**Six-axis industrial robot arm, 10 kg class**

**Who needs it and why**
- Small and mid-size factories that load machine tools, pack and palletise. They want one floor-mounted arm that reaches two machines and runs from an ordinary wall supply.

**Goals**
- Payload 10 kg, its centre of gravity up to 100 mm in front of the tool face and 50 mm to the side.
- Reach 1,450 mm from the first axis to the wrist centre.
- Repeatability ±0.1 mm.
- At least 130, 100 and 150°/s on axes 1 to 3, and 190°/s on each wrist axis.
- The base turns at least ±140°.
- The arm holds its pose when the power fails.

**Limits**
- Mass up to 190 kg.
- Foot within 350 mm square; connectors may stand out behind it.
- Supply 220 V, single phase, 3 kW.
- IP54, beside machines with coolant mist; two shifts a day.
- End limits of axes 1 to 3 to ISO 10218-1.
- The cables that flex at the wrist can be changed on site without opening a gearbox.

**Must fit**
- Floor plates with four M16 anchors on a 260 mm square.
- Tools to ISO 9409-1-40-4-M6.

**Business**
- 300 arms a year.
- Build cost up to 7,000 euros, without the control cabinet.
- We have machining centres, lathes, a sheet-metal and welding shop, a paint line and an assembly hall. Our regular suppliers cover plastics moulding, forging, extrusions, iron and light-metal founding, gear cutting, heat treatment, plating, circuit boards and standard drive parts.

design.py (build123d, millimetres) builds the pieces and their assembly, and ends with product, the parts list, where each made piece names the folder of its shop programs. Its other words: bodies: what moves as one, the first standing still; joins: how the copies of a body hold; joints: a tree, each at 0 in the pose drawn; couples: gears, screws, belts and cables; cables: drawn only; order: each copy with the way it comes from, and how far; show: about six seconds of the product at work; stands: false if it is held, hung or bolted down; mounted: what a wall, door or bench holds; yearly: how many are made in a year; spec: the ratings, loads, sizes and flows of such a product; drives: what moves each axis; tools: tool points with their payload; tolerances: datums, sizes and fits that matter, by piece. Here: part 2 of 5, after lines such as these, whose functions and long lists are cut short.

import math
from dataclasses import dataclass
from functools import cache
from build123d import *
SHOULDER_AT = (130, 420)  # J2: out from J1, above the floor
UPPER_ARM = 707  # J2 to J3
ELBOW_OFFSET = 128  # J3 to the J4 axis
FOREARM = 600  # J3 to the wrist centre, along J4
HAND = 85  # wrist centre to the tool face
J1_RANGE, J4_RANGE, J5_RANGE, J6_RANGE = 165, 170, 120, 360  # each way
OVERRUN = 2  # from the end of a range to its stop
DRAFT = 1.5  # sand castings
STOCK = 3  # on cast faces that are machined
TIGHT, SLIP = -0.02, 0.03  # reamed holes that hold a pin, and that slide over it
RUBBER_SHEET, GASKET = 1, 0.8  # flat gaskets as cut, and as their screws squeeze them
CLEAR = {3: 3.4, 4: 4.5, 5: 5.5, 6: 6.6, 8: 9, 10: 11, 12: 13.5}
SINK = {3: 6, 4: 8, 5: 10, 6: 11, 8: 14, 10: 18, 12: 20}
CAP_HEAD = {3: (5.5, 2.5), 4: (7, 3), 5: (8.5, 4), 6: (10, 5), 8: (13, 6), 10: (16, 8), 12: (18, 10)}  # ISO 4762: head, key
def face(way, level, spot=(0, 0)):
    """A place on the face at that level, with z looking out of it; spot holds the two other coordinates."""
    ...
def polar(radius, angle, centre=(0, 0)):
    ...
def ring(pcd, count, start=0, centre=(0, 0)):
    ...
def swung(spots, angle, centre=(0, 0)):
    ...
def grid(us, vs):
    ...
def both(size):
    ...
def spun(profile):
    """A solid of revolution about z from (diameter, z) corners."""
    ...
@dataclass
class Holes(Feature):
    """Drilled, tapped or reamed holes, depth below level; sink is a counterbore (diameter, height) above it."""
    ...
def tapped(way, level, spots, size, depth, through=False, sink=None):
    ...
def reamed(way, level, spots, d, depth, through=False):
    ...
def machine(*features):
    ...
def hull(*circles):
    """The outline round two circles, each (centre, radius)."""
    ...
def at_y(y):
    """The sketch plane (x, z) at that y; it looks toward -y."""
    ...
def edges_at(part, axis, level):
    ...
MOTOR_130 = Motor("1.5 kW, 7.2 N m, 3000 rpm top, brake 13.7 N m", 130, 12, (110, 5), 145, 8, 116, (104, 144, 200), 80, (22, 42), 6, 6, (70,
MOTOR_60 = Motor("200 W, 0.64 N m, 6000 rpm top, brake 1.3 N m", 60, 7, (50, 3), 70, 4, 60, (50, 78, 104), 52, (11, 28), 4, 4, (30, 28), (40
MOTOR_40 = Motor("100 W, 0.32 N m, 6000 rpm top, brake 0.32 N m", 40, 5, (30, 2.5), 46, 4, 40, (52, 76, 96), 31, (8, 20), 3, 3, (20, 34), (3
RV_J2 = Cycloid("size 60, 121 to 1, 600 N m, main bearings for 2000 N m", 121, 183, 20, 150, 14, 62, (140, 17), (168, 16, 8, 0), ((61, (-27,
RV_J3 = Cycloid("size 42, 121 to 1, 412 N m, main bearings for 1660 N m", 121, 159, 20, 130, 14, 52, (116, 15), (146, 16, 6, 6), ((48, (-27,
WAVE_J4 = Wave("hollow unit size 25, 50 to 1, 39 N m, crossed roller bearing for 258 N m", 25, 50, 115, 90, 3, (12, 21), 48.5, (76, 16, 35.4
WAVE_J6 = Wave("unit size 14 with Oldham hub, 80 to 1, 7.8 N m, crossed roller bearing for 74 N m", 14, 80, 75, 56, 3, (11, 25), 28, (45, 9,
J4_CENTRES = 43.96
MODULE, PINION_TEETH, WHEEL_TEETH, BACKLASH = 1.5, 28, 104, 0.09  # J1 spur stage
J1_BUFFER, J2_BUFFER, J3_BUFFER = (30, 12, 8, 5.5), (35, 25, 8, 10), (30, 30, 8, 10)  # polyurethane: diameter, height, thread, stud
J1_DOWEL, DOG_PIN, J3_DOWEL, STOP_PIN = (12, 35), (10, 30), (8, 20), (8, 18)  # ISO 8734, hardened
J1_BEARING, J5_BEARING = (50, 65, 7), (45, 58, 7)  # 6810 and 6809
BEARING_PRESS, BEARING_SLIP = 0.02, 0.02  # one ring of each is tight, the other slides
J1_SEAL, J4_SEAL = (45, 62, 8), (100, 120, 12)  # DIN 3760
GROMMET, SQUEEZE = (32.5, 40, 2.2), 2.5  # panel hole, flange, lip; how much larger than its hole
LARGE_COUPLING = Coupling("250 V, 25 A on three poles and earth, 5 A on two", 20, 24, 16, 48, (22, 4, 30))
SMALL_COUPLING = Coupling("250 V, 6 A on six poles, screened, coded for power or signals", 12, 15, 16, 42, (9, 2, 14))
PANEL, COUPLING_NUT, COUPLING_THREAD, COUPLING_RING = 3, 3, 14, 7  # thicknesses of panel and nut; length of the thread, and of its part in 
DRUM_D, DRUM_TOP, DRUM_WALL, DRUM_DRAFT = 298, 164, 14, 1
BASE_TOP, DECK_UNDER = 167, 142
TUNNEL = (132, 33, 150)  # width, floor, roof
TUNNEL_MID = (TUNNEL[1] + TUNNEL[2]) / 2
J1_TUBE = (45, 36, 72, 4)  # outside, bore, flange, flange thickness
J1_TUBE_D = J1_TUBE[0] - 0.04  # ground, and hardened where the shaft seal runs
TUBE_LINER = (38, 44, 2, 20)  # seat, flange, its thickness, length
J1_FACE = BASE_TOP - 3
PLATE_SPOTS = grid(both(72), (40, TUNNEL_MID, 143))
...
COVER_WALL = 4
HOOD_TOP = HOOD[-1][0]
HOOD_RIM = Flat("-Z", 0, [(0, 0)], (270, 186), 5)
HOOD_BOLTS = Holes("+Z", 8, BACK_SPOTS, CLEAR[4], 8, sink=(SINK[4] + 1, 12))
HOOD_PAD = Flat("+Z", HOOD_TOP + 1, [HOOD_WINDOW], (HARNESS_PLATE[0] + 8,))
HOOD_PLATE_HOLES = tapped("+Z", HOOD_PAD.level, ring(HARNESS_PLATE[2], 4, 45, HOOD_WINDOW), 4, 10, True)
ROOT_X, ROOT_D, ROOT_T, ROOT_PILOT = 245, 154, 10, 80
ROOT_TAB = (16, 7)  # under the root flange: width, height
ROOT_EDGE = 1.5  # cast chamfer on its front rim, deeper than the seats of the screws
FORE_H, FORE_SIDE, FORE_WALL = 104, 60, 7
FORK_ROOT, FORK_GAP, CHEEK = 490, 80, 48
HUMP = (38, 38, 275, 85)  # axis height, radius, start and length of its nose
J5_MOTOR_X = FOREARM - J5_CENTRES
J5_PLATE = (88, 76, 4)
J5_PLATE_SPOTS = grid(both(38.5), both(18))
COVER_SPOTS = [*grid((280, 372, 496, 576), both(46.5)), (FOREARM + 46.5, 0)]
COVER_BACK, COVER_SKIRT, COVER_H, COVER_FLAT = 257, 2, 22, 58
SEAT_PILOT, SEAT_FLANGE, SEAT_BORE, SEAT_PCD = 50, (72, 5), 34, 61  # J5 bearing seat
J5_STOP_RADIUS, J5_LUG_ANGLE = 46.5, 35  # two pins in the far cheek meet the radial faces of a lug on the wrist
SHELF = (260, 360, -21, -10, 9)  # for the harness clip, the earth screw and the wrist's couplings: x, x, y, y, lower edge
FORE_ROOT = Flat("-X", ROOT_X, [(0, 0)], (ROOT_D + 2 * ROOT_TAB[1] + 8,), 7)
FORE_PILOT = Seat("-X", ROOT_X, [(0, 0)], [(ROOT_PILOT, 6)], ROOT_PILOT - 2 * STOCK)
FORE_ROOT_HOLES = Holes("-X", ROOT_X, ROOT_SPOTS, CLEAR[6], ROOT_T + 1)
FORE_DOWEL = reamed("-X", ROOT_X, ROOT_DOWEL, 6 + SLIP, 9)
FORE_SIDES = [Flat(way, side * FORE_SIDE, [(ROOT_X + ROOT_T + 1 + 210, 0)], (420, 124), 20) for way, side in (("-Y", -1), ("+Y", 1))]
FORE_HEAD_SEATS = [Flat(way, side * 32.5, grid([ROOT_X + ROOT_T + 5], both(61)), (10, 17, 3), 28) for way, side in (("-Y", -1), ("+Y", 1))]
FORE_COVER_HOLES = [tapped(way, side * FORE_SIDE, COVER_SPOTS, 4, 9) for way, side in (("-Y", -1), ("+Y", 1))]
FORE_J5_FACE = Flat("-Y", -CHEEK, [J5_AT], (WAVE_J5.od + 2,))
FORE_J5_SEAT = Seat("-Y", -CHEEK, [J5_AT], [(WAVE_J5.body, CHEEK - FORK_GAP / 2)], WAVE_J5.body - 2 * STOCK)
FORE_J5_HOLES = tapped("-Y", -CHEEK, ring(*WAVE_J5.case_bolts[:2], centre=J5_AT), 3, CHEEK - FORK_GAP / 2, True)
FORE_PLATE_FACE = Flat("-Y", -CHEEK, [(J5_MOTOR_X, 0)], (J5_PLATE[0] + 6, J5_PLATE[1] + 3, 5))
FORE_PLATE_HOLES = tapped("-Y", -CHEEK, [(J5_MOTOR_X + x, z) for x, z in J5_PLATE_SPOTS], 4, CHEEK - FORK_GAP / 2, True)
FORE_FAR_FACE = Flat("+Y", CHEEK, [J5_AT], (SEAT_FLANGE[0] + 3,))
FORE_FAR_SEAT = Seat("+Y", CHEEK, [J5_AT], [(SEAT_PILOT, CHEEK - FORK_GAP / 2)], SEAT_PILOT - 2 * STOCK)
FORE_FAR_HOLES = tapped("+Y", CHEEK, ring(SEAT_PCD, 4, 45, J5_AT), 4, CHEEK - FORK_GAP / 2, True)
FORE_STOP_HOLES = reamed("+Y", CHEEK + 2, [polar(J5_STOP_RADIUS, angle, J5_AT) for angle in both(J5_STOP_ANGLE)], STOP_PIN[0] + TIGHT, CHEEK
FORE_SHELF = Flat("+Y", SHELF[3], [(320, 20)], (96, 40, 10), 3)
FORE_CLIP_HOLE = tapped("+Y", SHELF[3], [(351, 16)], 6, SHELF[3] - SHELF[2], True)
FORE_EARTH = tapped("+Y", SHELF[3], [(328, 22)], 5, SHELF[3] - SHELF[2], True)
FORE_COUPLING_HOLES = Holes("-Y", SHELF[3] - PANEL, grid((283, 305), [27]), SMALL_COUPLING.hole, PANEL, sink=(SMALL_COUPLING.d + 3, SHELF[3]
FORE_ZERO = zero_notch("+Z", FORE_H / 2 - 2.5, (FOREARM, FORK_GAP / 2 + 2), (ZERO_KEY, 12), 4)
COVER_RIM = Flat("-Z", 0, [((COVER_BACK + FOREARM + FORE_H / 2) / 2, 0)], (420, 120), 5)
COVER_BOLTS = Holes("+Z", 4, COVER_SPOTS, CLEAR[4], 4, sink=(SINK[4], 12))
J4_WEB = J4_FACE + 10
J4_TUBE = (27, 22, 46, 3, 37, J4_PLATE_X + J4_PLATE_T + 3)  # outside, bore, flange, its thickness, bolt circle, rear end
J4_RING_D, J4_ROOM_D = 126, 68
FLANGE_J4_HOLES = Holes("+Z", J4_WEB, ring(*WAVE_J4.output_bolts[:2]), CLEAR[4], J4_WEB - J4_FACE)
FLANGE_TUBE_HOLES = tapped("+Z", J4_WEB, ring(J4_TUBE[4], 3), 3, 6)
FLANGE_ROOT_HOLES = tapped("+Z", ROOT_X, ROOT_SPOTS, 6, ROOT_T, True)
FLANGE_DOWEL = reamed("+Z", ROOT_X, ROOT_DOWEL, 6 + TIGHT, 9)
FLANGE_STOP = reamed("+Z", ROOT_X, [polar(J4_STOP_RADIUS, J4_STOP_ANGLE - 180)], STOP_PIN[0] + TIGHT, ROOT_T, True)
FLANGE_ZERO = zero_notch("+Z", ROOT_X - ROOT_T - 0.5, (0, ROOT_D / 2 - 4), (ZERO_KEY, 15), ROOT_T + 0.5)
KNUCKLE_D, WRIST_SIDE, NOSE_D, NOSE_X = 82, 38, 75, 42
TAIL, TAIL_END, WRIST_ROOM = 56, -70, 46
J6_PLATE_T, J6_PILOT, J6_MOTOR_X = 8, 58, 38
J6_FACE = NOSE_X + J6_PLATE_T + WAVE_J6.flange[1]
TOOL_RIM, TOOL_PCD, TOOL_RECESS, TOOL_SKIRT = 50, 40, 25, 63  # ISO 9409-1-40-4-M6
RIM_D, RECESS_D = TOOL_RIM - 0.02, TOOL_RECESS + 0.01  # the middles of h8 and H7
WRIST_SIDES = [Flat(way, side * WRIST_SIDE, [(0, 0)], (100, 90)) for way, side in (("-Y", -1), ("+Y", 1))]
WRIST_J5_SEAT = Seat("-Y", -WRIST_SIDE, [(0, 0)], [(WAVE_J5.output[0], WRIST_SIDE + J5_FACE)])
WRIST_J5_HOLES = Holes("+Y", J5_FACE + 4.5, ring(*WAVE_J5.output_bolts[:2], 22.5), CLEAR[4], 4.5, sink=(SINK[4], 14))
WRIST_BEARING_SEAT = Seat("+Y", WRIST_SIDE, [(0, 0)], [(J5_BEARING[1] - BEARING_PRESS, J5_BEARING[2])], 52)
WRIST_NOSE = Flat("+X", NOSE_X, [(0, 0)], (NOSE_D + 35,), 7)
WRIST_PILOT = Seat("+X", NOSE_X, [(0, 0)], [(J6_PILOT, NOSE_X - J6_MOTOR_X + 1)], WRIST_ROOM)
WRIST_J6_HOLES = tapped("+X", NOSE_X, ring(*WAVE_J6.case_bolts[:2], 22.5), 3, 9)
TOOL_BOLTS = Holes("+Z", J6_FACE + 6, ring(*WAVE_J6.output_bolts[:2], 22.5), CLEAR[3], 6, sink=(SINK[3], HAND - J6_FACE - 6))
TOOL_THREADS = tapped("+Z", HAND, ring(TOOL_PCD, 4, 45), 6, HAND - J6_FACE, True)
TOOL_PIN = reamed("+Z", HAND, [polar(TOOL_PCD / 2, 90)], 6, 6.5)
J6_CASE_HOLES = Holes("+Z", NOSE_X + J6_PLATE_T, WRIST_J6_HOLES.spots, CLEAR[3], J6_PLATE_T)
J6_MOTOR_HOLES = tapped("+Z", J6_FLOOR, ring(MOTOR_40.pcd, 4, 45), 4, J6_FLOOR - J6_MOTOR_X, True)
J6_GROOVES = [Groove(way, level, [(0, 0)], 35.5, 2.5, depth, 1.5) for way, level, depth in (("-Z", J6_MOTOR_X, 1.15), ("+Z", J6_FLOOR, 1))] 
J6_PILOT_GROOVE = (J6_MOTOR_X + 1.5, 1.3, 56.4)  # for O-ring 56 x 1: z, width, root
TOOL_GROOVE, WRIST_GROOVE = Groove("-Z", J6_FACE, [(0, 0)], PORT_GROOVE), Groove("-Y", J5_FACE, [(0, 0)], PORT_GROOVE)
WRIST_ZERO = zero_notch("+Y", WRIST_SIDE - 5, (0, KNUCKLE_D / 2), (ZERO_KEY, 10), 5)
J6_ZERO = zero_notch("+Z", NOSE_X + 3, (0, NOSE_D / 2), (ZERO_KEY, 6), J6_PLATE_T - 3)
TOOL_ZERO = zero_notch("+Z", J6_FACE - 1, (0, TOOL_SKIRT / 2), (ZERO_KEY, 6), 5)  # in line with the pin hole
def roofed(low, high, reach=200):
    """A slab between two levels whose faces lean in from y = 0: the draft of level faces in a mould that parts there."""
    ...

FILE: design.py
@cache
def turret_outside():
    deck_plan = hull(((0, 0), DECK_D / 2), (J1_MOTOR_AT, J1_PAD_D / 2 + 4.5))
    with BuildPart() as deck:
        extrude(Pos(0, 0, TURRET_RIM - 6) * deck_plan, amount=DECK_TOP - TURRET_RIM + 8, taper=DECK_TAPER)
        add(roofed(TURRET_RIM - 5, DECK_TOP), mode=Mode.INTERSECT)
    with BuildPart() as turret:
        land, step = TURRET_LAND[0], TURRET_UNDER + TURRET_LAND[1]
        add(spun([(0, TURRET_UNDER - 8), (land, TURRET_UNDER - 8), (land, step), (TURRET_D, step + 2), (TURRET_D, TURRET_RIM - 2), (DECK_D - 6, TURRET_RIM + 1), (0, TURRET_RIM + 1)]))
        with BuildSketch(at_y(0)):  # ear for the stop dog
            with Locations((DOG_EAR[0], DOG_EAR[2])):
                Rectangle(DOG[1] - DOG_EAR[0], 40, align=(Align.MIN, Align.MAX))
        extrude(amount=DOG_EAR[1] / 2, both=True, taper=DRAFT)
        with BuildSketch(at_y(0)):  # fin over the stop block
            with Locations((-138, TURRET_RIM - 5)):
                Rectangle(42, 26, align=(Align.CENTER, Align.MAX))
        extrude(amount=-TURRET_MARK_HOLES.level, both=True, taper=DRAFT)
        with BuildSketch(at_y(-85)):  # lug for the zeroing pin
            with Locations((ZERO_LUG[0], TURRET_RIM - 1)):
                Rectangle(ZERO_LUG[1] - ZERO_LUG[0], 30, align=(Align.MIN, Align.MAX))
        extrude(amount=-TURRET_LUG_HOLE.level - 85, taper=DRAFT)
        add(roofed(TURRET_UNDER - STOCK - 2, DECK_TOP), mode=Mode.INTERSECT)
        add(deck.part)
        with BuildSketch(Plane.XY.offset(DECK_TOP - 6)):  # motor pad
            with Locations(J1_MOTOR_AT):
                RectangleRounded(J1_PAD[0], J1_PAD[0], J1_PAD[1], rotation=J1_MOTOR_ANGLE)
                Circle(J1_PAD[2] / 2)
        extrude(amount=J1_MOTOR_FACE + STOCK - DECK_TOP + 6)
        with Locations((0, 0, DECK_TOP - 6)):
            Cylinder(J1_SEAL[1] / 2 + 6, TUBE_BOSS_TOP - DECK_TOP + 6, align=(Align.CENTER, Align.CENTER, Align.MIN))
        with BuildSketch(at_y(WALL_Y[1])) as wall:
            Polygon(*WALL[::-1], align=None)
            fillet([v for v in wall.vertices() if math.dist((v.X, v.Y), WALL[1]) < 1], 60)
            with Locations(*WALL_EYES):
                Circle(9)
        extrude(amount=WALL_Y[1] - WALL_Y[0], taper=DRAFT)
        with BuildSketch(at_y(0), mode=Mode.PRIVATE) as web:
            Polygon(*WEB, align=None)
        extrude(web.sketch, amount=-WALL_Y[0], taper=DRAFT)
        extrude(web.sketch, amount=-BOSS_BACK + 2, taper=DRAFT)
        with BuildSketch(at_y(0), mode=Mode.PRIVATE) as boss:
            with Locations(SHOULDER_AT):
                Circle(BOSS_D / 2)
        extrude(boss.sketch, amount=-WALL_Y[0], taper=DRAFT)
        extrude(boss.sketch, amount=-BOSS_BACK - STOCK, taper=DRAFT)
        with BuildSketch(at_y(WEB_POCKET[1])) as pocket:
            Polygon(*WEB_POCKET[0], align=None)
            fillet(pocket.vertices().group_by(Axis.Y)[0], 5)
        extrude(amount=WEB_POCKET[1] - BOSS_BACK, taper=-DRAFT, mode=Mode.SUBTRACT)
        with BuildSketch(at_y(0)):  # post for the J2 buffers
            with Locations((POST[0], POST[2])):
                RectangleRounded(POST[1] - POST[0], POST[3] - POST[2], 4, align=Align.MIN)
        extrude(amount=-POST[4], taper=1)
    return turret.part


@cache
def turret_rooms():
    gears, tube, shaft, chamber = TURRET_J1_SEAT.cored, TURRET_TUBE_SEAT.cored, TURRET_J2_MOTOR_SEAT.cored, TURRET_J2_SEAT.cored
    low, roof, top = TURRET_UNDER - 8, GEAR_ROOM[1] - STOCK, J1_MOTOR_FACE + 6
    swing = spun([(0, low), (gears, low), (gears, roof - 4), (gears - 8, roof), (tube, roof), (tube, top), (0, top)])
    shoulder = spun([(0, WALL_Y[0] - 2), (chamber, WALL_Y[0] - 2), (chamber, -10), (J2_CHAMBER, -1), (J2_CHAMBER, 17), (J2_CHAMBER - 14, 24), (shaft, 24), (shaft, BOSS_BACK + STOCK + 2), (0, BOSS_BACK + STOCK + 2)])
    pinion = spun([(0, PINION_FLOOR), (TURRET_MOTOR_SEAT.cored - 40, PINION_FLOOR), (TURRET_MOTOR_SEAT.cored, PINION_FLOOR + 5), (TURRET_MOTOR_SEAT.cored, top), (0, top)])
    return swing, pinion.moved(Pos(*J1_MOTOR_AT)), shoulder.moved(face("+Y", 0, SHOULDER_AT))


def make_turret():
    with BuildPart() as turret:
        add(turret_outside())
        add(turret_rooms(), mode=Mode.SUBTRACT)
        machine(TURRET_SOLE, TURRET_J1_SEAT, TURRET_TUBE_SEAT, TURRET_J1_HOLES, TURRET_DOG_HOLE, TURRET_DOG_DOWEL, TURRET_J1_ZERO)
        machine(TURRET_PAD, TURRET_MOTOR_SEAT, TURRET_MOTOR_HOLES, TURRET_MOTOR_GROOVE, TURRET_J1_PLUG)
        machine(TURRET_J2_SEAT, TURRET_J2_HOLES, TURRET_WALL_HOLES, TURRET_LUG_HOLE, TURRET_MARK_HOLES, TURRET_J2_ZERO, TURRET_POST_HOLE)
        machine(TURRET_BACK, TURRET_J2_MOTOR_SEAT, TURRET_J2_MOTOR_HOLES, TURRET_J2_GROOVE)
        machine(TURRET_J2_PLUG, TURRET_FRONT_BUFFER, TURRET_BACK_BUFFER)
    return turret.part


def arm_plan(inset=0):
    """The arm seen along its axes: two hubs, joined by hollow flanks that touch both."""
    a, b = FLANK_R + HUB_R, FLANK_R + TIP_R
    waist = (a * a - b * b + UPPER_ARM ** 2) / (2 * UPPER_ARM)
    out = math.sqrt(a * a - waist * waist)
    low = polar(HUB_R - inset, math.degrees(math.atan2(waist, out)))
    high = polar(TIP_R - inset, math.degrees(math.atan2(waist - UPPER_ARM, out)), J3_AT)
    with BuildSketch() as plan:
        with BuildLine():
            ThreePointArc((-low[0], low[1]), (0, inset - HUB_R), low)
            ThreePointArc(low, (out - FLANK_R - inset, waist), high)
            ThreePointArc(high, (0, UPPER_ARM + TIP_R - inset), (-high[0], high[1]))
            ThreePointArc((-high[0], high[1]), (FLANK_R + inset - out, waist), (-low[0], low[1]))
        make_face()
    return plan.sketch


def arm_bow(inset=0):
    """The arm seen from the front: the room between its bowed outer and inner faces."""
    outer, inner = [(y + inset, z) for y, z in OUTER_FACE], [(y - inset, z) for y, z in INNER_FACE]
    with BuildSketch(Plane.YZ) as bow:
        with BuildLine():
            ThreePointArc(*outer)
            Line(outer[2], inner[2])
            ThreePointArc(*inner[::-1])
            Line(inner[0], outer[0])
        make_face()
    return bow.sketch


def bowl_outlines(rows, centre, toward, wall=0):
    return [at_y(y) * hull((centre, r + wall), ((0, centre[1] + toward * far), end + wall)) for y, r, end, far in rows]


def hub_pocket(rows, centre, toward, first_spoke):
    """The egg-shaped bowl in a hub, less the three spokes that stand in it."""
    outlines = bowl_outlines(rows, centre, toward)
    floor, reach = rows[0][0], rows[0][1] + 25
    with BuildPart() as spokes:
        with BuildSketch(at_y(floor + 1)) as star:
            with Locations(centre):
                with PolarLocations(reach / 2, 3, first_spoke):
                    Rectangle(reach, SPOKE)
            fillet([v for v in star.vertices() if math.dist((v.X, v.Y), centre) < SPOKE], SPOKE_NODE)
        extrude(amount=SPOKE_RISE[1] + 4, taper=4)
        with Locations(face("-Y", floor, centre)):
            add(spun([(0, SPOKE_RISE[0]), (2 * SPOKE_NODE, SPOKE_RISE[0]), (2 * reach + 4, SPOKE_RISE[1]), (2 * reach + 4, 50), (0, 50)]), mode=Mode.SUBTRACT)
    with BuildPart() as pocket:
        loft(outlines, ruled=True)
        add(spokes.part, mode=Mode.SUBTRACT)
    return pocket.part


def rounded(corners, radius):
    with BuildSketch() as outline:
        Polygon(*corners, align=None)
        fillet(outline.vertices(), radius)
    return outline.sketch


@cache
def upper_arm_outside():
    plan, bow = at_y(ARM_PARTING) * arm_plan(), arm_bow()
    pockets = [hub_pocket(SHOULDER_POCKET, (0, 0), 1, 30), hub_pocket(ELBOW_POCKET, J3_AT, -1, 90)]
    ear = at_y(EAR_Y[0]) * offset(rounded(J2_EAR, 5), 1.5)
    lugs = [(at_y(top) * rounded(corners, 2), top - root) for corners, top, root in ((J2_LUGS[0], J2_LUG_Y, -90), (J2_LUGS[1], J2_LUG_Y, -118), (J3_LUG, J3_LUG_Y, -88))]
    with BuildPart() as arm:
        extrude(plan, amount=170, taper=1)
        extrude(bow, amount=2 * HUB_R, both=True, mode=Mode.INTERSECT)
        for bowed in (0, 1):
            fillet(arm.faces().sort_by(SortBy.AREA)[-2:].sort_by(Axis.Y)[bowed].edges(), ARM_EDGE)
        extrude(ear, amount=EAR_Y[0] - EAR_Y[1], dir=(0, -1, 0))
        with Locations(face("+Y", J3_LUG_FOOT[1], J3_LUG_FOOT[0])):
            Cone(J3_LUG_FOOT[2] + 2, J3_LUG_FOOT[2], 20, align=(Align.CENTER, Align.CENTER, Align.MAX))
        for outline, height in lugs:
            extrude(outline, amount=height, dir=(0, -1, 0))
        for flat, d in ((ARM_J2_FACE, RV_J2.output[0] + 18), (ARM_J3_FACE, RV_J3.output[0] + 13)):
            with Locations(*flat.places(STOCK)):  # machined pads
                Cone(d / 2 + 1, d / 2, 28, align=(Align.CENTER, Align.CENTER, Align.MAX))
        for z in WINDOW_Z:
            with Locations(face("+Y", WINDOW_Y + STOCK, (0, z))):
                Cone(HARNESS_PLATE[0] / 2 + 3, HARNESS_PLATE[0] / 2 + 1, 17, align=(Align.CENTER, Align.CENTER, Align.MAX))
        for y, z in ARM_PLATES:
            with BuildSketch(at_y(y + 13)):
                with Locations((0, z)):
                    SlotOverall(ARM_PLATE[0] + 3, ARM_PLATE[1] + 3)
            extrude(amount=13 + STOCK, taper=5)
        add(pockets, mode=Mode.SUBTRACT)
    return arm.part


@cache
def upper_arm_room():
    plan, bow = at_y(ARM_PARTING) * arm_plan(ARM_WALL + 2), arm_bow(ARM_WALL)
    bowls = [bowl_outlines([(ARM_PARTING, *rows[0][1:]), *rows], centre, toward, ARM_WALL + 4) for rows, centre, toward in ((SHOULDER_POCKET, (0, 0), 1), (ELBOW_POCKET, J3_AT, -1))]
    with BuildPart() as room:
        extrude(plan, amount=170)
        extrude(bow, amount=2 * HUB_R, both=True, mode=Mode.INTERSECT)
        with Locations((0, 0, sum(ARM_ROOM) / 2)):
            Box(2 * HUB_R, 600, ARM_ROOM[1] - ARM_ROOM[0], mode=Mode.INTERSECT)
        fillet(room.edges(), 7)
        for bowl in bowls:
            loft(bowl, ruled=True, mode=Mode.SUBTRACT)
        for z in WINDOW_Z:
            with Locations(face("+Y", WINDOW_Y + STOCK + 2, (0, z))):
                Cylinder(WINDOW_D / 2, 40, align=(Align.CENTER, Align.CENTER, Align.MAX))
    return room.part


def make_upper_arm():
    with BuildPart() as arm:
        add(upper_arm_outside())
        add(upper_arm_room(), mode=Mode.SUBTRACT)
        machine(ARM_J2_FACE, ARM_J3_FACE, ARM_TIP_FACE, ARM_J2_SEAT, ARM_J3_SEAT, *ARM_GROOVES, ARM_J2_ZERO, ARM_J3_ZERO, ARM_WINDOWS, ARM_WINDOW_HOLES)
        machine(ARM_J2_HOLES, ARM_J3_HOLES, *ARM_OUTLETS, *ARM_PADS, *ARM_PAD_HOLES)
    return arm.part


def barrel_section(inset=0):
    """Across the elbow barrel, (y, z) about J4; roof and floor lean in from the middle."""
    y, z = BARREL[0] / 2 - inset, BARREL[1] / 2 - inset
    fall = y * math.tan(math.radians(DRAFT))
    with BuildSketch() as section:
        Polygon((0, -z), (y, fall - z), (y, z - fall), (0, z), (-y, z - fall), (-y, fall - z), align=None)
        fillet([v for v in section.vertices() if abs(v.X) > 1], BARREL[2] - inset)
    return section.sketch


def across_barrel(x):
    return Plane(face("+X", x, J4_AT))


@cache
def elbow_outside():
    section = barrel_section()
    with BuildPart() as elbow:
        extrude(across_barrel(BARREL_FRONT) * section, amount=-2 * BARREL_FRONT)
        fillet(edges_at(elbow, "X", BARREL_FRONT), 6)
        split(bisect_by=Plane(BACK).offset(STOCK), keep=Keep.BOTTOM)
        with BuildSketch(at_y(0)) as neck:  # the neck flares into the barrel
            with BuildLine():
                Polyline((BARREL_FRONT - 4, ELBOW_OFFSET + 76), (BARREL_FRONT - 4, ELBOW_OFFSET), (NECK_END + STOCK, ELBOW_OFFSET), (NECK_END + STOCK, ELBOW_OFFSET + NECK_D / 2), (BARREL_FRONT + 22, ELBOW_OFFSET + NECK_D / 2))
                TangentArc((BARREL_FRONT + 22, ELBOW_OFFSET + NECK_D / 2), (BARREL_FRONT - 4, ELBOW_OFFSET + 76), tangent=(-1, 0))
            make_face()
        revolve(axis=Axis((0, 0, ELBOW_OFFSET), (1, 0, 0)))
        fillet(ShapeList(edges_at(elbow, "X", BARREL_FRONT)).sort_by(SortBy.LENGTH)[-1], 3)
        for way, d in (("-Y", J3_STOP_ROOM), ("+Y", 154)):  # room for the J3 stop and motor
            with Locations(face(way, J3_BOSS_SIDE * (1 if way[0] == "+" else -1))):
                Cone(d / 2, d / 2 + 3, 40, align=(Align.CENTER, Align.CENTER, Align.MIN), mode=Mode.SUBTRACT)
        with BuildSketch(at_y(0)):
            Circle(J3_BOSS_D / 2)
            Polygon(*CHIN, align=None)
        extrude(amount=J3_BOSS_SIDE, both=True, taper=DRAFT)
        with Locations(*ELBOW_MOTOR_FACE.places()):
            Cone(ELBOW_MOTOR_FACE.size[0] / 2 - 0.5, ELBOW_MOTOR_FACE.size[0] / 2 - 1, 2 * STOCK)
        for rib, side in zip(CHIN_RIBS, (64, 61)):
            with BuildSketch(at_y(0)):
                Polygon(*rib, align=None)
            extrude(amount=side, both=True, taper=DRAFT)
        with BuildSketch(at_y(0)):  # saddles for a user's equipment
            with Locations(*grid(SADDLES, [SADDLE[2] + STOCK])):
                Rectangle(SADDLE[0], 26, align=(Align.CENTER, Align.MAX))
        extrude(amount=SADDLE[1] / 2, both=True, taper=DRAFT)
        with Locations(*ELBOW_EYE.places(STOCK + 0.5)):
            Cylinder(EYE_BOSS[0] / 2, EYE_BOSS[1], align=(Align.CENTER, Align.CENTER, Align.MAX))
        with BuildSketch(at_y(0)):
            with Locations((0, ELBOW_OFFSET)):
                Polygon((BARREL_FRONT - 8, 0), (BARREL_FRONT - 8, -KEEL[1]), (NECK_END + 2, -KEEL[2]), (NECK_END + 2, 0), align=None)
        extrude(amount=KEEL[0] / 2, both=True, taper=DRAFT)
        with BuildSketch(at_y(0)):  # lug of the J4 stop
            with Locations((J4_LUG[0], ELBOW_OFFSET + J4_LUG[1])):
                Rectangle(NECK_END + STOCK - 0.5 - J4_LUG[0], J4_LUG[2] - J4_LUG[1], align=Align.MIN)
        extrude(amount=-J4_LUG[3], taper=DRAFT)
    return elbow.part

@cache
def elbow_rooms():
    section = barrel_section(ELBOW_WALL)
    with BuildPart() as room:
        extrude(across_barrel(J4_ROOM_END) * section, amount=-2 * BARREL_FRONT)
        fillet(edges_at(room, "X", J4_ROOM_END), 4)
        split(bisect_by=Plane(BACK).offset(STOCK + 2), keep=Keep.BOTTOM)
        with Locations(face("+Y", 0)):  # wall of the J3 grease chamber
            Cylinder(J3_BOSS_D / 2 + 8, 2 * BARREL[0], mode=Mode.SUBTRACT)
        with Locations(face("-Y", ELBOW_J3_FACE.level + ELBOW_WALL)):  # wall round the J3 stop
            Cylinder(J3_STOP_ROOM / 2 + 8, 40, align=(Align.CENTER, Align.CENTER, Align.MIN), mode=Mode.SUBTRACT)
        with BuildSketch(Plane(BACK)):  # each boss runs out into the wall, at its full depth
            for spot, outward in zip(BACK_SPOTS, (0, 180, -90, 90, -90, 90)):
                with Locations(polar(BACK_BOSS[0], outward, spot)):
                    SlotCenterToCenter(2 * BACK_BOSS[0], BACK_BOSS[0], rotation=outward)
        extrude(amount=BACK_BOSS[1], both=True, mode=Mode.SUBTRACT)
        with Locations((SADDLES[1], 0, SADDLE[2])):
            Cylinder(EYE_BOSS[0] / 2 - 2, 2 * EYE_BOSS[1], mode=Mode.SUBTRACT)
        with Locations(*ELBOW_POST_HOLES.places(STOCK)):
            Cone(8, 6.5, 36, align=(Align.CENTER, Align.CENTER, Align.MAX), mode=Mode.SUBTRACT)
        mouth, seat = WAVE_J4.od + 1 - 2 * STOCK, J4_SEAT_X + STOCK
        with Locations(face("+X", 0, J4_AT)):
            add(spun([(0, J4_ROOM_END - 2), (ELBOW_J4_SEAT.cored, J4_ROOM_END - 2), (ELBOW_J4_SEAT.cored, seat), (mouth, seat), (mouth, NECK_END + STOCK + 2), (0, NECK_END + STOCK + 2)]))
    mouth, seat, bore, shaft, wide = RV_J3.od + 2 - 2 * STOCK, J3_SEAT_Y - STOCK, ELBOW_J3_SEAT.cored, ELBOW_MOTOR_SEAT.cored, J3_BOSS_D - 24
    side = J3_BOSS_SIDE + STOCK
    chamber = spun([(0, -side), (mouth, -side), (mouth, seat), (bore, seat), (bore, -13), (wide, -5), (wide, 23), (wide - 16, 31), (shaft, 31), (shaft, side), (0, side)])
    return room.part, chamber.moved(face("+Y", 0))


def make_elbow_housing():
    with BuildPart() as elbow:
        add(elbow_outside())
        add(elbow_rooms(), mode=Mode.SUBTRACT)
        machine(ELBOW_J3_FACE, ELBOW_J3_SEAT, ELBOW_J3_HOLES, ELBOW_MOTOR_FACE, ELBOW_MOTOR_SEAT, ELBOW_MOTOR_HOLES, ELBOW_GROOVE, ELBOW_PLUG)
        machine(ELBOW_CLIP_SEAT, ELBOW_CLIP_HOLE, ELBOW_J3_ZERO, ELBOW_J4_ZERO)
        machine(ELBOW_NOSE, ELBOW_J4_SEAT, ELBOW_J4_HOLES, ELBOW_POST_HOLES, ELBOW_STOP_HOLE)
        machine(ELBOW_SADDLE_TOPS, ELBOW_SADDLE_HOLES, ELBOW_EYE, ELBOW_BACK, ELBOW_BACK_HOLES)
    return elbow.part


def hood_outline(size=1, inset=0):
    """The barrel's slanted rim, as arcs: x along the slope, y across."""
    x, y = BARREL[1] / 2 * math.sqrt(2) * size - inset, BARREL[0] / 2 * size - inset
    with BuildSketch() as outline:
        with BuildLine():
            ThreePointArc((0.32 * x, -y), (0.62 * x, -0.925 * y), (0.87 * x, -0.66 * y))
            ThreePointArc((0.87 * x, -0.66 * y), (x, 0), (0.87 * x, 0.66 * y))
            ThreePointArc((0.87 * x, 0.66 * y), (0.62 * x, 0.925 * y), (0.32 * x, y))
            mirror(about=Plane.YZ)
            Line((0.32 * x, y), (-0.32 * x, y))
            Line((0.32 * x, -y), (-0.32 * x, -y))
        make_face()
    return outline.sketch


@cache
def elbow_cover_outside():
    rows = [Pos(0, 0, z) * hood_outline(size) for z, size in HOOD]
    with BuildPart() as cover:
        loft(rows, ruled=True)
        with Locations(*HOOD_PAD.places()):
            Cone(HARNESS_PLATE[0] / 2 + 2, HARNESS_PLATE[0] / 2 + 1, 2 * STOCK)
    return cover.part


@cache
def elbow_cover_room():
    rows = [Pos(0, 0, z - min(COVER_WALL, COVER_WALL * z / 15) * (z > 0) - (z < 0)) * hood_outline(size, inset) for (z, size), inset in zip(HOOD, (6, 6, 4, 3, 1, 0))]
    with BuildPart() as room:
        loft(rows, ruled=True)
        with Locations(*HOOD_BOLTS.places()):
            Cylinder(7.5, 2 * HOOD_TOP + 10, mode=Mode.SUBTRACT)
        with Locations(*HOOD_PAD.places()):
            Cylinder(HARNESS_PLATE[0] / 2 + 1, 2 * HOOD_PLATE_HOLES.depth, mode=Mode.SUBTRACT)
            Cone(WINDOW_D / 2 + 1, WINDOW_D / 2, 2 * HOOD_PLATE_HOLES.depth + 2)
    return room.part


def make_elbow_cover():
    with BuildPart() as cover:
        add(elbow_cover_outside())
        add(elbow_cover_room(), mode=Mode.SUBTRACT)
        machine(HOOD_RIM, HOOD_PAD, HOOD_BOLTS, HOOD_PLATE_HOLES)
    return cover.part


def cheek_outline(back, inset=0, corner=0):
    """The forearm from the side: straight edges, and a round end about J5."""
    r = FORE_H / 2 - inset
    with BuildSketch() as outline:
        with BuildLine():
            Polyline((FOREARM, r), (back, r), (back, -r), (FOREARM, -r))
            ThreePointArc((FOREARM, -r), (FOREARM + r, 0), (FOREARM, r))
        make_face()
        if corner:
            fillet(outline.vertices().group_by(Axis.X)[0], corner)
    return outline.sketch


def humps(inset=0, back=ROOT_X + 4):
    """The swellings that carry the root flange into the top and bottom walls."""
    height, r, start, nose = HUMP
    with BuildPart() as hump:
        with BuildSketch():
            with Locations((start, 0)):
                Ellipse(nose - inset, r - inset)
                Rectangle(2 * nose, 2 * r, align=Align.MIN, mode=Mode.INTERSECT)
                Rectangle(start - back, r - inset, align=(Align.MAX, Align.MIN))
        revolve(axis=Axis.X)
    return [Pos(0, 0, z) * hump.part for z in both(height)]


@cache
def forearm_outside():
    side, swellings = at_y(0) * cheek_outline(ROOT_X + 4), humps()
    with BuildPart() as flange:
        Cylinder(ROOT_D / 2, ROOT_T + STOCK + 1, align=(Align.CENTER, Align.CENTER, Align.MIN))
        chamfer(flange.edges().sort_by(Axis.Z)[-1], ROOT_EDGE)
    with BuildPart() as forearm:
        extrude(side, amount=FORE_SIDE + STOCK, both=True)
        with BuildSketch():  # the fork
            with Locations((FORK_ROOT, 0)):
                RectangleRounded(200, FORK_GAP, 7, align=(Align.MIN, Align.CENTER))
        extrude(amount=FORE_H / 2 + 1, both=True, taper=-1, mode=Mode.SUBTRACT)
        with BuildSketch(at_y(0)):  # its root is bevelled
            for z in both(FORE_H / 2):
                with Locations((FORK_ROOT + 1, z)):
                    Rectangle(7, 7, rotation=45)
        extrude(amount=FORK_GAP / 2 - 6, both=True, mode=Mode.SUBTRACT)
        add(swellings)
        with Locations(face("+X", ROOT_X - STOCK)):
            add(flange.part)
        with BuildSketch(Plane.YZ.offset(ROOT_X - STOCK)):
            with Locations((0, -ROOT_D / 2)):
                Trapezoid(ROOT_TAB[0] + 2, 2 * ROOT_TAB[1], 85, rotation=180)
        extrude(amount=ROOT_T + STOCK + 1)
    return forearm.part


@cache
def forearm_room():
    start = ROOT_X + ROOT_T + 9
    pocket, hollows = cheek_outline(start, FORE_WALL, 8), humps(FORE_WALL, start + 1)
    deep, reach = FORE_H - 2 * FORE_WALL, FORE_SIDE + STOCK + 2
    with BuildPart() as room:
        extrude(at_y(0) * pocket, amount=reach, both=True)
        with Locations((FORK_ROOT - FORE_WALL - 1, 0, 0)):  # cheeks and fork root
            Box(200, 2 * (CHEEK + 2), FORE_H, align=(Align.MIN, Align.CENTER, Align.CENTER), mode=Mode.SUBTRACT)
        with BuildSketch(at_y(-FORK_GAP / 2)):  # wall for the J5 motor
            with Locations((J5_MOTOR_X, 0)):
                Rectangle(J5_PLATE[0] + 12, deep + 2)
                RectangleRounded(MOTOR_60.frame + 7, MOTOR_60.frame + 4, 4, mode=Mode.SUBTRACT)
        extrude(amount=CHEEK + 2 - FORK_GAP / 2, mode=Mode.SUBTRACT)
        for holes in FORE_COVER_HOLES:
            with Locations(*holes.places()):
                Cylinder(5.3, 30, mode=Mode.SUBTRACT)
        add(hollows)
        with Locations((SHELF[0], SHELF[2], SHELF[4])):
            Box(SHELF[1] - SHELF[0], SHELF[3] + 2 - SHELF[2], ROOT_D / 2, align=Align.MIN, mode=Mode.SUBTRACT)
        for seat in (FORE_J5_SEAT, FORE_FAR_SEAT):
            with Locations(*seat.places(-4)):
                Cylinder(seat.cored / 2, 16)
        with Locations(*FORE_PILOT.places(-10)):
            Cylinder(FORE_PILOT.cored / 2, 30)
    return room.part


def make_forearm():
    with BuildPart() as forearm:
        add(forearm_outside())
        add(forearm_room(), mode=Mode.SUBTRACT)
        machine(FORE_ROOT, FORE_PILOT, FORE_ROOT_HOLES, FORE_DOWEL, *FORE_SIDES, *FORE_HEAD_SEATS, *FORE_COVER_HOLES)
        machine(FORE_J5_FACE, FORE_J5_SEAT, FORE_J5_HOLES, FORE_PLATE_FACE, FORE_PLATE_HOLES, FORE_FAR_FACE, FORE_FAR_SEAT, FORE_FAR_HOLES, FORE_STOP_HOLES)
        machine(FORE_SHELF, FORE_CLIP_HOLE, FORE_EARTH, FORE_COUPLING_HOLES, FORE_ZERO)
    return forearm.part


@cache
def forearm_cover_outside():
    bevel = (FORE_H - COVER_FLAT) / 2
    rows = [Pos(0, 0, -STOCK) * cheek_outline(COVER_BACK, 0, 6), Pos(0, 0, COVER_SKIRT) * cheek_outline(COVER_BACK + 0.1, 0.1, 6), Pos(0, 0, COVER_H) * cheek_outline(COVER_BACK + 13, bevel, 4)]
    with BuildPart() as cover:
        loft(rows, ruled=True)
        fillet(edges_at(cover, "Z", COVER_H), 5)
    return cover.part


@cache
def forearm_cover_room():
    bevel = (FORE_H - COVER_FLAT) / 2
    rows = [Pos(0, 0, z) * cheek_outline(COVER_BACK + back, inset, 4) for z, back, inset in ((-STOCK - 1, 5, 6), (COVER_SKIRT - 0.5, 5.2, 6.2), (COVER_H - COVER_WALL, 15, bevel + 1.5))]
    with BuildPart() as room:
        loft(rows, ruled=True)
        with Locations(*COVER_BOLTS.places()):
            Cylinder(7, 2 * COVER_H, mode=Mode.SUBTRACT)
    return room.part


def make_forearm_cover():
    with BuildPart() as cover:
        add(forearm_cover_outside())
        add(forearm_cover_room(), mode=Mode.SUBTRACT)
        machine(COVER_RIM, COVER_BOLTS)
    return cover.part


@cache
def wrist_outside():
    with BuildPart() as wrist:
        with BuildSketch():  # tail round the J6 motor
            with Locations((TAIL_END, 0)):
                RectangleRounded(-TAIL_END, TAIL, 6, align=(Align.MIN, Align.CENTER))
        extrude(amount=TAIL / 2, both=True, taper=DRAFT)
        for z in both(TAIL / 2):
            fillet(edges_at(wrist, "Z", z), 5)
        with Locations(face("+Y", 0)):
            Cylinder(KNUCKLE_D / 2, 2 * (WRIST_SIDE + STOCK))
        with Locations(face("+X", 0)):
            Cylinder(NOSE_D / 2, NOSE_X + STOCK, align=(Align.CENTER, Align.CENTER, Align.MIN))
        with BuildSketch(at_y(WRIST_SIDE + STOCK)):  # lug of the J5 stop
            Polygon((0, 0), *grid([NOSE_X + STOCK], both((NOSE_X + STOCK) * math.tan(math.radians(J5_LUG_ANGLE)))), align=None)
        extrude(amount=WRIST_SIDE - 12)
    return wrist.part


@cache
def wrist_room():
    with BuildPart() as room:
        with BuildSketch(Plane.YZ.offset(TAIL_END + 6)):
            RectangleRounded(WRIST_ROOM, WRIST_ROOM, 9)
        extrude(amount=NOSE_X + STOCK - TAIL_END - 4)
        fillet(edges_at(room, "X", TAIL_END + 6), 3)
        with Locations(face("+Y", 12)):
            Cylinder(WRIST_BEARING_SEAT.cored / 2, WRIST_SIDE + STOCK - 10, align=(Align.CENTER, Align.CENTER, Align.MIN))
    return room.part


def make_wrist_body():
    with BuildPart() as wrist:
        add(wrist_outside())
        add(wrist_room(), mode=Mode.SUBTRACT)
        machine(*WRIST_SIDES, WRIST_J5_SEAT, WRIST_J5_HOLES, WRIST_BEARING_SEAT, WRIST_NOSE, WRIST_PILOT, WRIST_J6_HOLES, WRIST_GROOVE, WRIST_ZERO)
    return wrist.part


# ================================================================ turned pieces: half sections as (diameter, z)
def revolved(profile):
    with BuildSketch(Plane.XZ) as section:
        Polygon(*[(d / 2, z) for d, z in profile], align=None)
    return section.sketch


def turned(section):
    """The half section of a piece from its outside and its bore, both listed from the bottom up."""
    return revolved([*section[0], *section[1][::-1]])


def ring_groove(z, width, root, d):
    return revolved([(root, z), (d + 1, z), (d + 1, z + width), (root, z + width)])


J1_TUBE_GROOVE = (J1_FACE + 6, 2.65, 41.9)  # for O-ring 42 x 2: z, width, root
J1_TUBE_TOP = GEAR_ROOM[1] + TURRET_TUBE_SEAT.steps[1][1] + 2
J1_TUBE_FOOT = DECK_UNDER - J1_TUBE[3]
J1_TUBE_SECTION = (
    [(J1_TUBE[2], J1_TUBE_FOOT), (J1_TUBE[2], DECK_UNDER), (J1_TUBE_D, DECK_UNDER), (J1_TUBE_D, J1_TUBE_TOP - 3), (J1_TUBE[0] - 2, J1_TUBE_TOP)],
    [(TUBE_LINER[0] + 3, J1_TUBE_FOOT), (TUBE_LINER[0], J1_TUBE_FOOT + 1.5), *grid((TUBE_LINER[0], J1_TUBE[1]), [J1_TUBE_FOOT + TUBE_LINER[3] + 0.5]), (J1_TUBE[1], J1_TUBE_TOP - 2), (J1_TUBE[1] + 4, J1_TUBE_TOP)])
J1_TUBE_HOLES = Holes("-Z", J1_TUBE_FOOT, TUBE_SPOTS, CLEAR[4], J1_TUBE[3])


def make_j1_cable_tube():
    with BuildPart() as tube:
        revolve(turned(J1_TUBE_SECTION), Axis.Z)
        revolve(ring_groove(*J1_TUBE_GROOVE, J1_TUBE[0]), Axis.Z, mode=Mode.SUBTRACT)
        machine(J1_TUBE_HOLES)
    return tube.part


def gear_outline(teeth):
    """Involute teeth of 20 degrees, the first one on +x."""
    pitch = MODULE * teeth / 2
    base, root, tip = pitch * math.cos(math.radians(20)), pitch - 1.25 * MODULE, pitch + MODULE
    involute = lambda r: math.tan(math.acos(min(base / r, 1))) - math.acos(min(base / r, 1))
    half = lambda r: math.degrees((math.pi * MODULE / 2 - BACKLASH) / (2 * pitch) + involute(pitch) - involute(r))
    radii = [root, pitch - MODULE / 2, pitch + MODULE / 4, tip]
    with BuildSketch() as outline:
        with BuildLine():
            for k in range(teeth):
                middle, step = 360 * k / teeth, 360 / teeth
                Spline(*[polar(r, middle - half(r)) for r in radii])
                Line(polar(tip, middle - half(tip)), polar(tip, middle + half(tip)))
                Spline(*[polar(r, middle + half(r)) for r in radii[::-1]])
                Line(polar(root, middle + half(root)), polar(root, middle + step - half(root)))
        make_face()
    return outline.sketch


PINION = (36, 6, 29, 48)  # hub diameter; start, first tooth and end, from the motor's face
PINION_TIP = MODULE * (PINION_TEETH + 2)
PINION_KEYWAY = MOTOR_130.shaft[0] / 2 + 2.8  # DIN 6885, 6 wide
PINION_RECESS, PINION_SEAT = 29, PINION[3] - 3  # for the end washer: diameter, floor
PINION_SECTION = (
    [(PINION[0] - 1, PINION[1]), (PINION[0], PINION[1] + 0.5), (PINION[0], PINION[2]), (PINION_TIP, PINION[2]), (PINION_TIP, PINION[3])],
    [(MOTOR_130.shaft[0] + 1, PINION[1]), (MOTOR_130.shaft[0], PINION[1] + 0.5), (MOTOR_130.shaft[0], PINION_SEAT),
     (PINION_RECESS, PINION_SEAT), (PINION_RECESS, PINION[3] - 0.5), (PINION_RECESS + 1, PINION[3])])


def make_j1_input_gear():
    teeth = Pos(0, 0, PINION[2]) * gear_outline(PINION_TEETH)
    with BuildPart() as gear:
        revolve(turned(([*PINION_SECTION[0][:3], (PINION[0], PINION[3])], PINION_SECTION[1])), Axis.Z)
        extrude(teeth, amount=PINION[3] - PINION[2])
        add(spun([(0, PINION[1]), *PINION_SECTION[1], (0, PINION[3])]), mode=Mode.SUBTRACT)
        with BuildSketch():
            Rectangle(PINION_KEYWAY, MOTOR_130.key, align=(Align.MIN, Align.CENTER))
        extrude(amount=PINION[3], mode=Mode.SUBTRACT)
    return gear.part


J4_HUB_BACK, FLANGE_BACK = J4_FACE - 2.5, ROOT_X - ROOT_T
J4_FLANGE_SECTION = (
    [(J4_SEAL[0] - 2, J4_HUB_BACK), (J4_SEAL[0], J4_HUB_BACK + 3), (J4_SEAL[0], NECK_END + 1.5), (J4_RING_D, NECK_END + 1.5), (J4_RING_D, FLANGE_BACK), (ROOT_D - 2, FLANGE_BACK), (ROOT_D, FLANGE_BACK + 1), (ROOT_D, ROOT_X),
     (ROOT_PILOT - 0.04, ROOT_X), (ROOT_PILOT - 0.04, ROOT_X + 3.5), (ROOT_PILOT - 1.04, ROOT_X + 4)],
    [(WAVE_J4.output[0] + 1, J4_HUB_BACK), (WAVE_J4.output[0], J4_HUB_BACK + 0.5), (WAVE_J4.output[0], J4_FACE), (37, J4_FACE), (37, J4_FACE + 2), (J4_TUBE[0], J4_FACE + 2), (J4_TUBE[0], J4_WEB - 0.5), (J4_TUBE[0] + 1, J4_WEB), (J4_ROOM_D, J4_WEB), (J4_ROOM_D, ROOT_X + 4)])


def make_j4_output_flange():
    with BuildPart() as flange:
        revolve(turned(J4_FLANGE_SECTION), Axis.Z)
        machine(FLANGE_J4_HOLES, FLANGE_TUBE_HOLES, FLANGE_ROOT_HOLES, FLANGE_DOWEL, FLANGE_STOP, FLANGE_ZERO)
    return flange.part


J4_TUBE_SECTION = (
    [(J4_TUBE[0] - 1.2, J4_TUBE[5]), (J4_TUBE[0] - 0.2, J4_TUBE[5] + 0.5), (J4_TUBE[0] - 0.2, J4_WEB), (J4_TUBE[2], J4_WEB), (J4_TUBE[2], J4_WEB + J4_TUBE[3])],
    [(J4_TUBE[1] + 2, J4_TUBE[5]), (J4_TUBE[1], J4_TUBE[5] + 1), (J4_TUBE[1], J4_WEB + J4_TUBE[3] - 1), (J4_TUBE[1] + 2, J4_WEB + J4_TUBE[3])])
J4_TUBE_HOLES = Holes("+Z", J4_WEB + J4_TUBE[3], FLANGE_TUBE_HOLES.spots, CLEAR[3], J4_TUBE[3])


def make_j4_cable_tube():
    with BuildPart() as tube:
        revolve(turned(J4_TUBE_SECTION), Axis.Z)
        machine(J4_TUBE_HOLES)
    return tube.part


SEAT_TIP = WRIST_SIDE - J5_BEARING[2]
SEAT_SECTION = (
    [(J5_BEARING[0] - 1, SEAT_TIP), (J5_BEARING[0] - BEARING_SLIP, SEAT_TIP + 0.5), (J5_BEARING[0] - BEARING_SLIP, WRIST_SIDE + 0.5), (SEAT_PILOT - 1.03, WRIST_SIDE + 0.5), (SEAT_PILOT - 0.03, WRIST_SIDE + 1), (SEAT_PILOT - 0.03, CHEEK),
     (SEAT_FLANGE[0], CHEEK), (SEAT_FLANGE[0], CHEEK + SEAT_FLANGE[1])],
    [(SEAT_BORE + 2, SEAT_TIP), (SEAT_BORE, SEAT_TIP + 1), (SEAT_BORE, CHEEK + SEAT_FLANGE[1] - 3), (SEAT_BORE + 6, CHEEK + SEAT_FLANGE[1])])
SEAT_HOLES = Holes("+Z", CHEEK + SEAT_FLANGE[1], ring(SEAT_PCD, 4, 45), CLEAR[4], SEAT_FLANGE[1])


def make_j5_bearing_seat():
    with BuildPart() as seat:
        revolve(turned(SEAT_SECTION), Axis.Z)
        machine(SEAT_HOLES)
    return seat.part


J6_PLATE_FRONT = NOSE_X + J6_PLATE_T
J6_FLANGE_SECTION = (
    [(J6_PILOT - 1.03, J6_MOTOR_X), (J6_PILOT - 0.03, J6_MOTOR_X + 0.5), (J6_PILOT - 0.03, NOSE_X), (NOSE_D, NOSE_X), (NOSE_D, J6_PLATE_FRONT)],
    [(MOTOR_40.pilot[0] + 1, J6_MOTOR_X), (MOTOR_40.pilot[0], J6_MOTOR_X + 0.5), (MOTOR_40.pilot[0], J6_MOTOR_HOLES.level), (WAVE_J6.body, J6_MOTOR_HOLES.level), (WAVE_J6.body, J6_PLATE_FRONT - 0.5), (WAVE_J6.body + 1, J6_PLATE_FRONT)])


def make_j6_motor_flange():
    with BuildPart() as flange:
        revolve(turned(J6_FLANGE_SECTION), Axis.Z)
        revolve(ring_groove(*J6_PILOT_GROOVE, J6_PILOT), Axis.Z, mode=Mode.SUBTRACT)
        machine(J6_CASE_HOLES, J6_MOTOR_HOLES, *J6_GROOVES, J6_ZERO)
    return flange.part


TOOL_BACK, TOOL_STEP = J6_FACE - 6.5, HAND - 6
TOOL_SECTION = (
    [(TOOL_SKIRT - 1, TOOL_BACK), (TOOL_SKIRT, TOOL_BACK + 0.5), (TOOL_SKIRT, TOOL_STEP - 1), (TOOL_SKIRT - 2, TOOL_STEP), (RIM_D, TOOL_STEP), (RIM_D, HAND - 0.5), (RIM_D - 1, HAND)],
    [(WAVE_J6.body + 1, TOOL_BACK), (WAVE_J6.body + 1, J6_FACE - 2.5), (WAVE_J6.output[0] + 1, J6_FACE - 2.5), (WAVE_J6.output[0], J6_FACE - 2), (WAVE_J6.output[0], J6_FACE), (0, J6_FACE), (0, HAND - 6), (RECESS_D, HAND - 6),
     (RECESS_D, HAND - 0.5), (RECESS_D + 1, HAND)])


def make_tool_flange():
    with BuildPart() as flange:
        revolve(turned(TOOL_SECTION), Axis.Z)
        machine(TOOL_BOLTS, TOOL_THREADS, TOOL_PIN, TOOL_GROOVE, TOOL_ZERO)
    return flange.part


# ================================================================ milled and laser-cut pieces
def stop_outline():
    back, shoulder, nose, width, narrow, _, root = STOP
    with BuildSketch() as outline:
        with Locations((back, 0)):
            Rectangle(shoulder - back, width, align=(Align.MIN, Align.CENTER))
            Rectangle(nose - back, narrow, align=(Align.MIN, Align.CENTER))
        fillet([v for v in outline.vertices() if abs(v.X - shoulder) < 0.1 and abs(v.Y) < narrow / 2 + 0.1], root)
        fillet([v for v in outline.vertices() if abs(v.Y) > width / 2 - 0.1 or v.X > nose - 0.1], 1)
    return outline.sketch


def make_j1_stop_block():
    outline = Pos(0, 0, BASE_TOP) * stop_outline()
    with BuildPart() as block:
        extrude(outline, amount=STOP[5])
        machine(STOP_BOLTS, STOP_DOWEL_HOLES, STOP_BUFFERS)
    return block.part


def dog_outline():
    """A wedge: each flank lies flat on its buffer halfway through the overrun."""
    left = math.radians(180 - J1_RANGE - OVERRUN / 2)
    flank = [(x, (x * math.sin(left) - STOP[4] / 2 - J1_BUFFER[1]) / math.cos(left)) for x in DOG[:2]]
    return rounded([*((x, -y) for x, y in flank), *flank[::-1]], 2)


def make_j1_stop_dog():
    outline = dog_outline()
    with BuildPart() as dog:
        extrude(outline, amount=DOG[2])
        machine(DOG_BOLT, DOG_DOWEL)
    return dog.part


J3_STOPS = (1, 2, 3)  # the case screws that hold the block down; two dowels in the case take its load
J3_STOP_BOLTS = Holes("+Z", J3_STOP[3] - J3_STOP[4], [RV_J3.case_spots()[k] for k in J3_STOPS], CLEAR[6], J3_STOP[3] - J3_STOP[4], sink=(SINK[6], J3_STOP[4]))
J3_STOP_DOWELS = reamed("-Z", 0, swung(J3_STOP_BOLTS.spots[:2], 180 / RV_J3.case_bolts[1]), J3_DOWEL[0] + TIGHT, J3_DOWEL[1] / 2)
J3_STOP_BUFFERS = [tapped(way, J3_STOP[2], [(sum(J3_STOP[:2]) / 2, J3_BUFFER[0] / 2 + 1)], J3_BUFFER[2], J3_BUFFER[3] + 2) for way in ("-X", "-Y")]


def j3_stop_outline():
    inner, reach, end, *_ = J3_STOP
    with BuildSketch() as outline:
        Polygon((end, end), (reach, end), (reach - 6, end + 18), (end + 18, reach - 6), (end, reach), align=None)
        Circle(inner, mode=Mode.SUBTRACT)
        fillet(outline.vertices(), 0.5)
    return outline.sketch


def make_j3_stop_block():
    outline = j3_stop_outline()
    with BuildPart() as block:
        extrude(outline, amount=J3_STOP[3])
        machine(J3_STOP_BOLTS, J3_STOP_DOWELS, *J3_STOP_BUFFERS)
    return block.part

def pierced(spots, d):
    with Locations(*spots):
        Circle(d / 2, mode=Mode.SUBTRACT)


def flat_piece(outline, thickness, *holes):
    with BuildPart() as sheet:
        extrude(outline, amount=thickness)
        machine(*holes)
    return sheet.part


PLATE_STANDOFFS = [(y, z + BOARD_Z) for y, z in BOARD_HOLES]
PLATE_SOCKET_HOLES = tapped("+Z", PLATE[2], SOCKET_SCREWS, 3, PLATE[2], True)
PLATE_EARTH_HOLE = tapped("+Z", PLATE[2], [EARTH_STUD], 5, PLATE[2], True)


def connector_plate_outline():
    with BuildSketch() as outline:
        with Locations((0, TUNNEL_MID)):
            RectangleRounded(*PLATE[:2], 4)
        pierced(PLATE_SPOTS, CLEAR[5])
        for spot, size in zip(SOCKET_SPOTS, (POWER_SOCKET, ENCODER_SOCKET)):
            pierced([spot], size[0] + 0.5)
        pierced(PLATE_STANDOFFS, CLEAR[3])
        pierced(PILLAR_SPOTS, PILLAR[0])
    return outline.sketch


def make_connector_plate():
    return flat_piece(connector_plate_outline(), PLATE[2], PLATE_SOCKET_HOLES, PLATE_EARTH_HOLE)


EARTH_BLOCK_HOLES = tapped("+Z", PANEL, ring(EARTH_EARS[2], 2, 0, EARTH_BLOCK_AT), 3, PANEL, True)


def coupling_plate_outline():
    with BuildSketch() as outline:
        with Locations((0, COUPLING_PLATE_Z)):
            RectangleRounded(*COUPLING_PLATE[:2], 8)
        pierced(PILLAR_SPOTS, CLEAR[PILLAR[0]])
        pierced(LARGE_SPOTS, LARGE_COUPLING.hole)
        pierced(SMALL_SPOTS, SMALL_COUPLING.hole)
    return outline.sketch


def make_coupling_plate():
    return flat_piece(coupling_plate_outline(), PANEL, EARTH_BLOCK_HOLES)


def connector_gasket_outline():
    with BuildSketch() as outline:
        with Locations((0, TUNNEL_MID)):
            RectangleRounded(*PLATE[:2], 4)
            RectangleRounded(TUNNEL[0], TUNNEL[2] - TUNNEL[1], 8, mode=Mode.SUBTRACT)
        pierced(PLATE_SPOTS, CLEAR[5])
    return outline.sketch


def make_connector_gasket():
    return flat_piece(connector_gasket_outline(), RUBBER_SHEET)


def floor_plate_outline():
    with BuildSketch() as outline:
        Circle(FLOOR_PLATE[0] / 2)
        pierced(FLOOR_SPOTS, CLEAR[4])
    return outline.sketch


def make_floor_plate():
    return flat_piece(floor_plate_outline(), FLOOR_PLATE[1])


def floor_gasket_outline():
    with BuildSketch() as outline:
        add(floor_plate_outline())
        pierced([(0, 0)], DRUM_D - 2 * DRUM_WALL)
    return outline.sketch


def make_floor_gasket():
    return flat_piece(floor_gasket_outline(), RUBBER_SHEET)


def arm_plate_outline():
    with BuildSketch() as outline:
        SlotOverall(*ARM_PLATE[:2])
        pierced(grid(both(ARM_PLATE[3] / 2), [0]), CLEAR[5])
    return outline.sketch


def make_arm_plate():
    return flat_piece(arm_plate_outline(), ARM_PLATE[2])


def harness_plate_outline(bore=GROMMET[0]):
    with BuildSketch() as outline:
        Circle(HARNESS_PLATE[0] / 2)
        pierced([(0, 0)], bore)
        pierced(ring(HARNESS_PLATE[2], 4, 45), CLEAR[4])
    return outline.sketch


def make_harness_plate():
    return flat_piece(harness_plate_outline(), HARNESS_PLATE[1])


def make_harness_gasket():
    return flat_piece(harness_plate_outline(WINDOW_D), RUBBER_SHEET)


J4_SLOT = (4, 1)  # travel, and how far its middle lies off the screw
SCALE_HOLE = 6  # for the spring scale that pulls a motor plate to the belt's tension
J4_PLATE_MOTOR = tapped("+Z", J4_PLATE_T, ring(MOTOR_60.pcd, 4, 45, (J4_CENTRES, 0)), 4, J4_PLATE_T, True)


def j4_plate_outline():
    with BuildSketch() as outline:
        Polygon((74, -30), (74, 30), (48, 45), (-44, 45), (-60, 10), (-60, -10), (-20, -30), align=None)
        fillet(outline.vertices(), 5)
        pierced([(J4_CENTRES, 0)], MOTOR_60.pilot[0] + 0.3)
        pierced([(8, 35)], SCALE_HOLE)
        with Locations((0, -20)):  # open below: the plate goes over the leads, and the belt is seen and guided through it
            SlotCenterToCenter(40, J4_TUBE[1] + 2, rotation=90, mode=Mode.SUBTRACT)
        with Locations(*[(y + J4_SLOT[1], z) for y, z in J4_POSTS]):  # slots free and tighten the belt
            SlotCenterToCenter(J4_SLOT[0], CLEAR[5], mode=Mode.SUBTRACT)
    return outline.sketch


def make_j4_motor_plate():
    return flat_piece(j4_plate_outline(), J4_PLATE_T, J4_PLATE_MOTOR)


J5_PLATE_MOTOR = tapped("+Z", J5_PLATE[2], ring(MOTOR_60.pcd, 4, 45), 4, J5_PLATE[2], True)


def j5_plate_outline():
    with BuildSketch() as outline:
        RectangleRounded(J5_PLATE[0] + 2, J5_PLATE[1], 5)
        pierced([(0, 0)], MOTOR_60.pilot[0] + 0.3)
        pierced([(-37, 0)], SCALE_HOLE)
        with Locations(*J5_PLATE_SPOTS):  # slots tighten the belt
            SlotCenterToCenter(3, CLEAR[4], mode=Mode.SUBTRACT)
    return outline.sketch


def make_j5_motor_plate():
    return flat_piece(j5_plate_outline(), J5_PLATE[2], J5_PLATE_MOTOR)


def gasket_outline(outer, inner, spots, pad):
    with BuildSketch() as window:
        add(inner)
        pierced(spots, pad)
    with BuildSketch() as outline:
        add(outer)
        add(window.sketch, mode=Mode.SUBTRACT)
        pierced(spots, CLEAR[4])
    return outline.sketch


def forearm_gasket_outline():
    return gasket_outline(cheek_outline(COVER_BACK, 0, 6), cheek_outline(COVER_BACK + FORE_WALL, FORE_WALL, 8), COVER_SPOTS, 11)


def make_forearm_gasket():
    return flat_piece(forearm_gasket_outline(), RUBBER_SHEET)


def elbow_gasket_outline():
    return gasket_outline(hood_outline(), hood_outline(1, 11), BACK_SPOTS, 26)


def make_elbow_gasket():
    return flat_piece(elbow_gasket_outline(), RUBBER_SHEET)


def battery_board_outline():
    with BuildSketch() as outline:
        Rectangle(*BOARD[:2])
        pierced(BOARD_HOLES, 3.2)
        pierced(CELL_PEGS, 2.64)
    return outline.sketch


def make_battery_board():
    return flat_piece(battery_board_outline(), BOARD[2])


# ================================================================ bought units
UP = (Align.CENTER, Align.CENTER, Align.MIN)
DOWN = (Align.CENTER, Align.CENTER, Align.MAX)


def tube(d, bore, low, high):
    return spun([(bore, low), (d, low), (d, high), (bore, high)])


def motor_section(m):
    """Across the motor's body: a square with a channel at each corner for the screws."""
    reach = m.pcd / 2 / math.sqrt(2) - CAP_HEAD[m.screw][0] / 2 - 0.7
    with BuildSketch() as section:
        Rectangle(m.body, m.body)
        with Locations(*grid(both(reach + m.frame / 2), both(reach + m.frame / 2))):
            RectangleRounded(m.frame, m.frame, CAP_HEAD[m.screw][0] / 2, mode=Mode.SUBTRACT)
    return section.sketch


def socket_place(m, k):
    """Power (0) or encoder (1) socket on the motor's +x side, looking out."""
    return face("+X", (m.body if m.sockets[k] < m.ends[1] else m.cap) / 2, (0, -m.sockets[k]))


def socket_rooms(m):
    return [tube(m.plug[0] * 0.6, 0, -3, 1).moved(socket_place(m, k)) for k in (0, 1)]
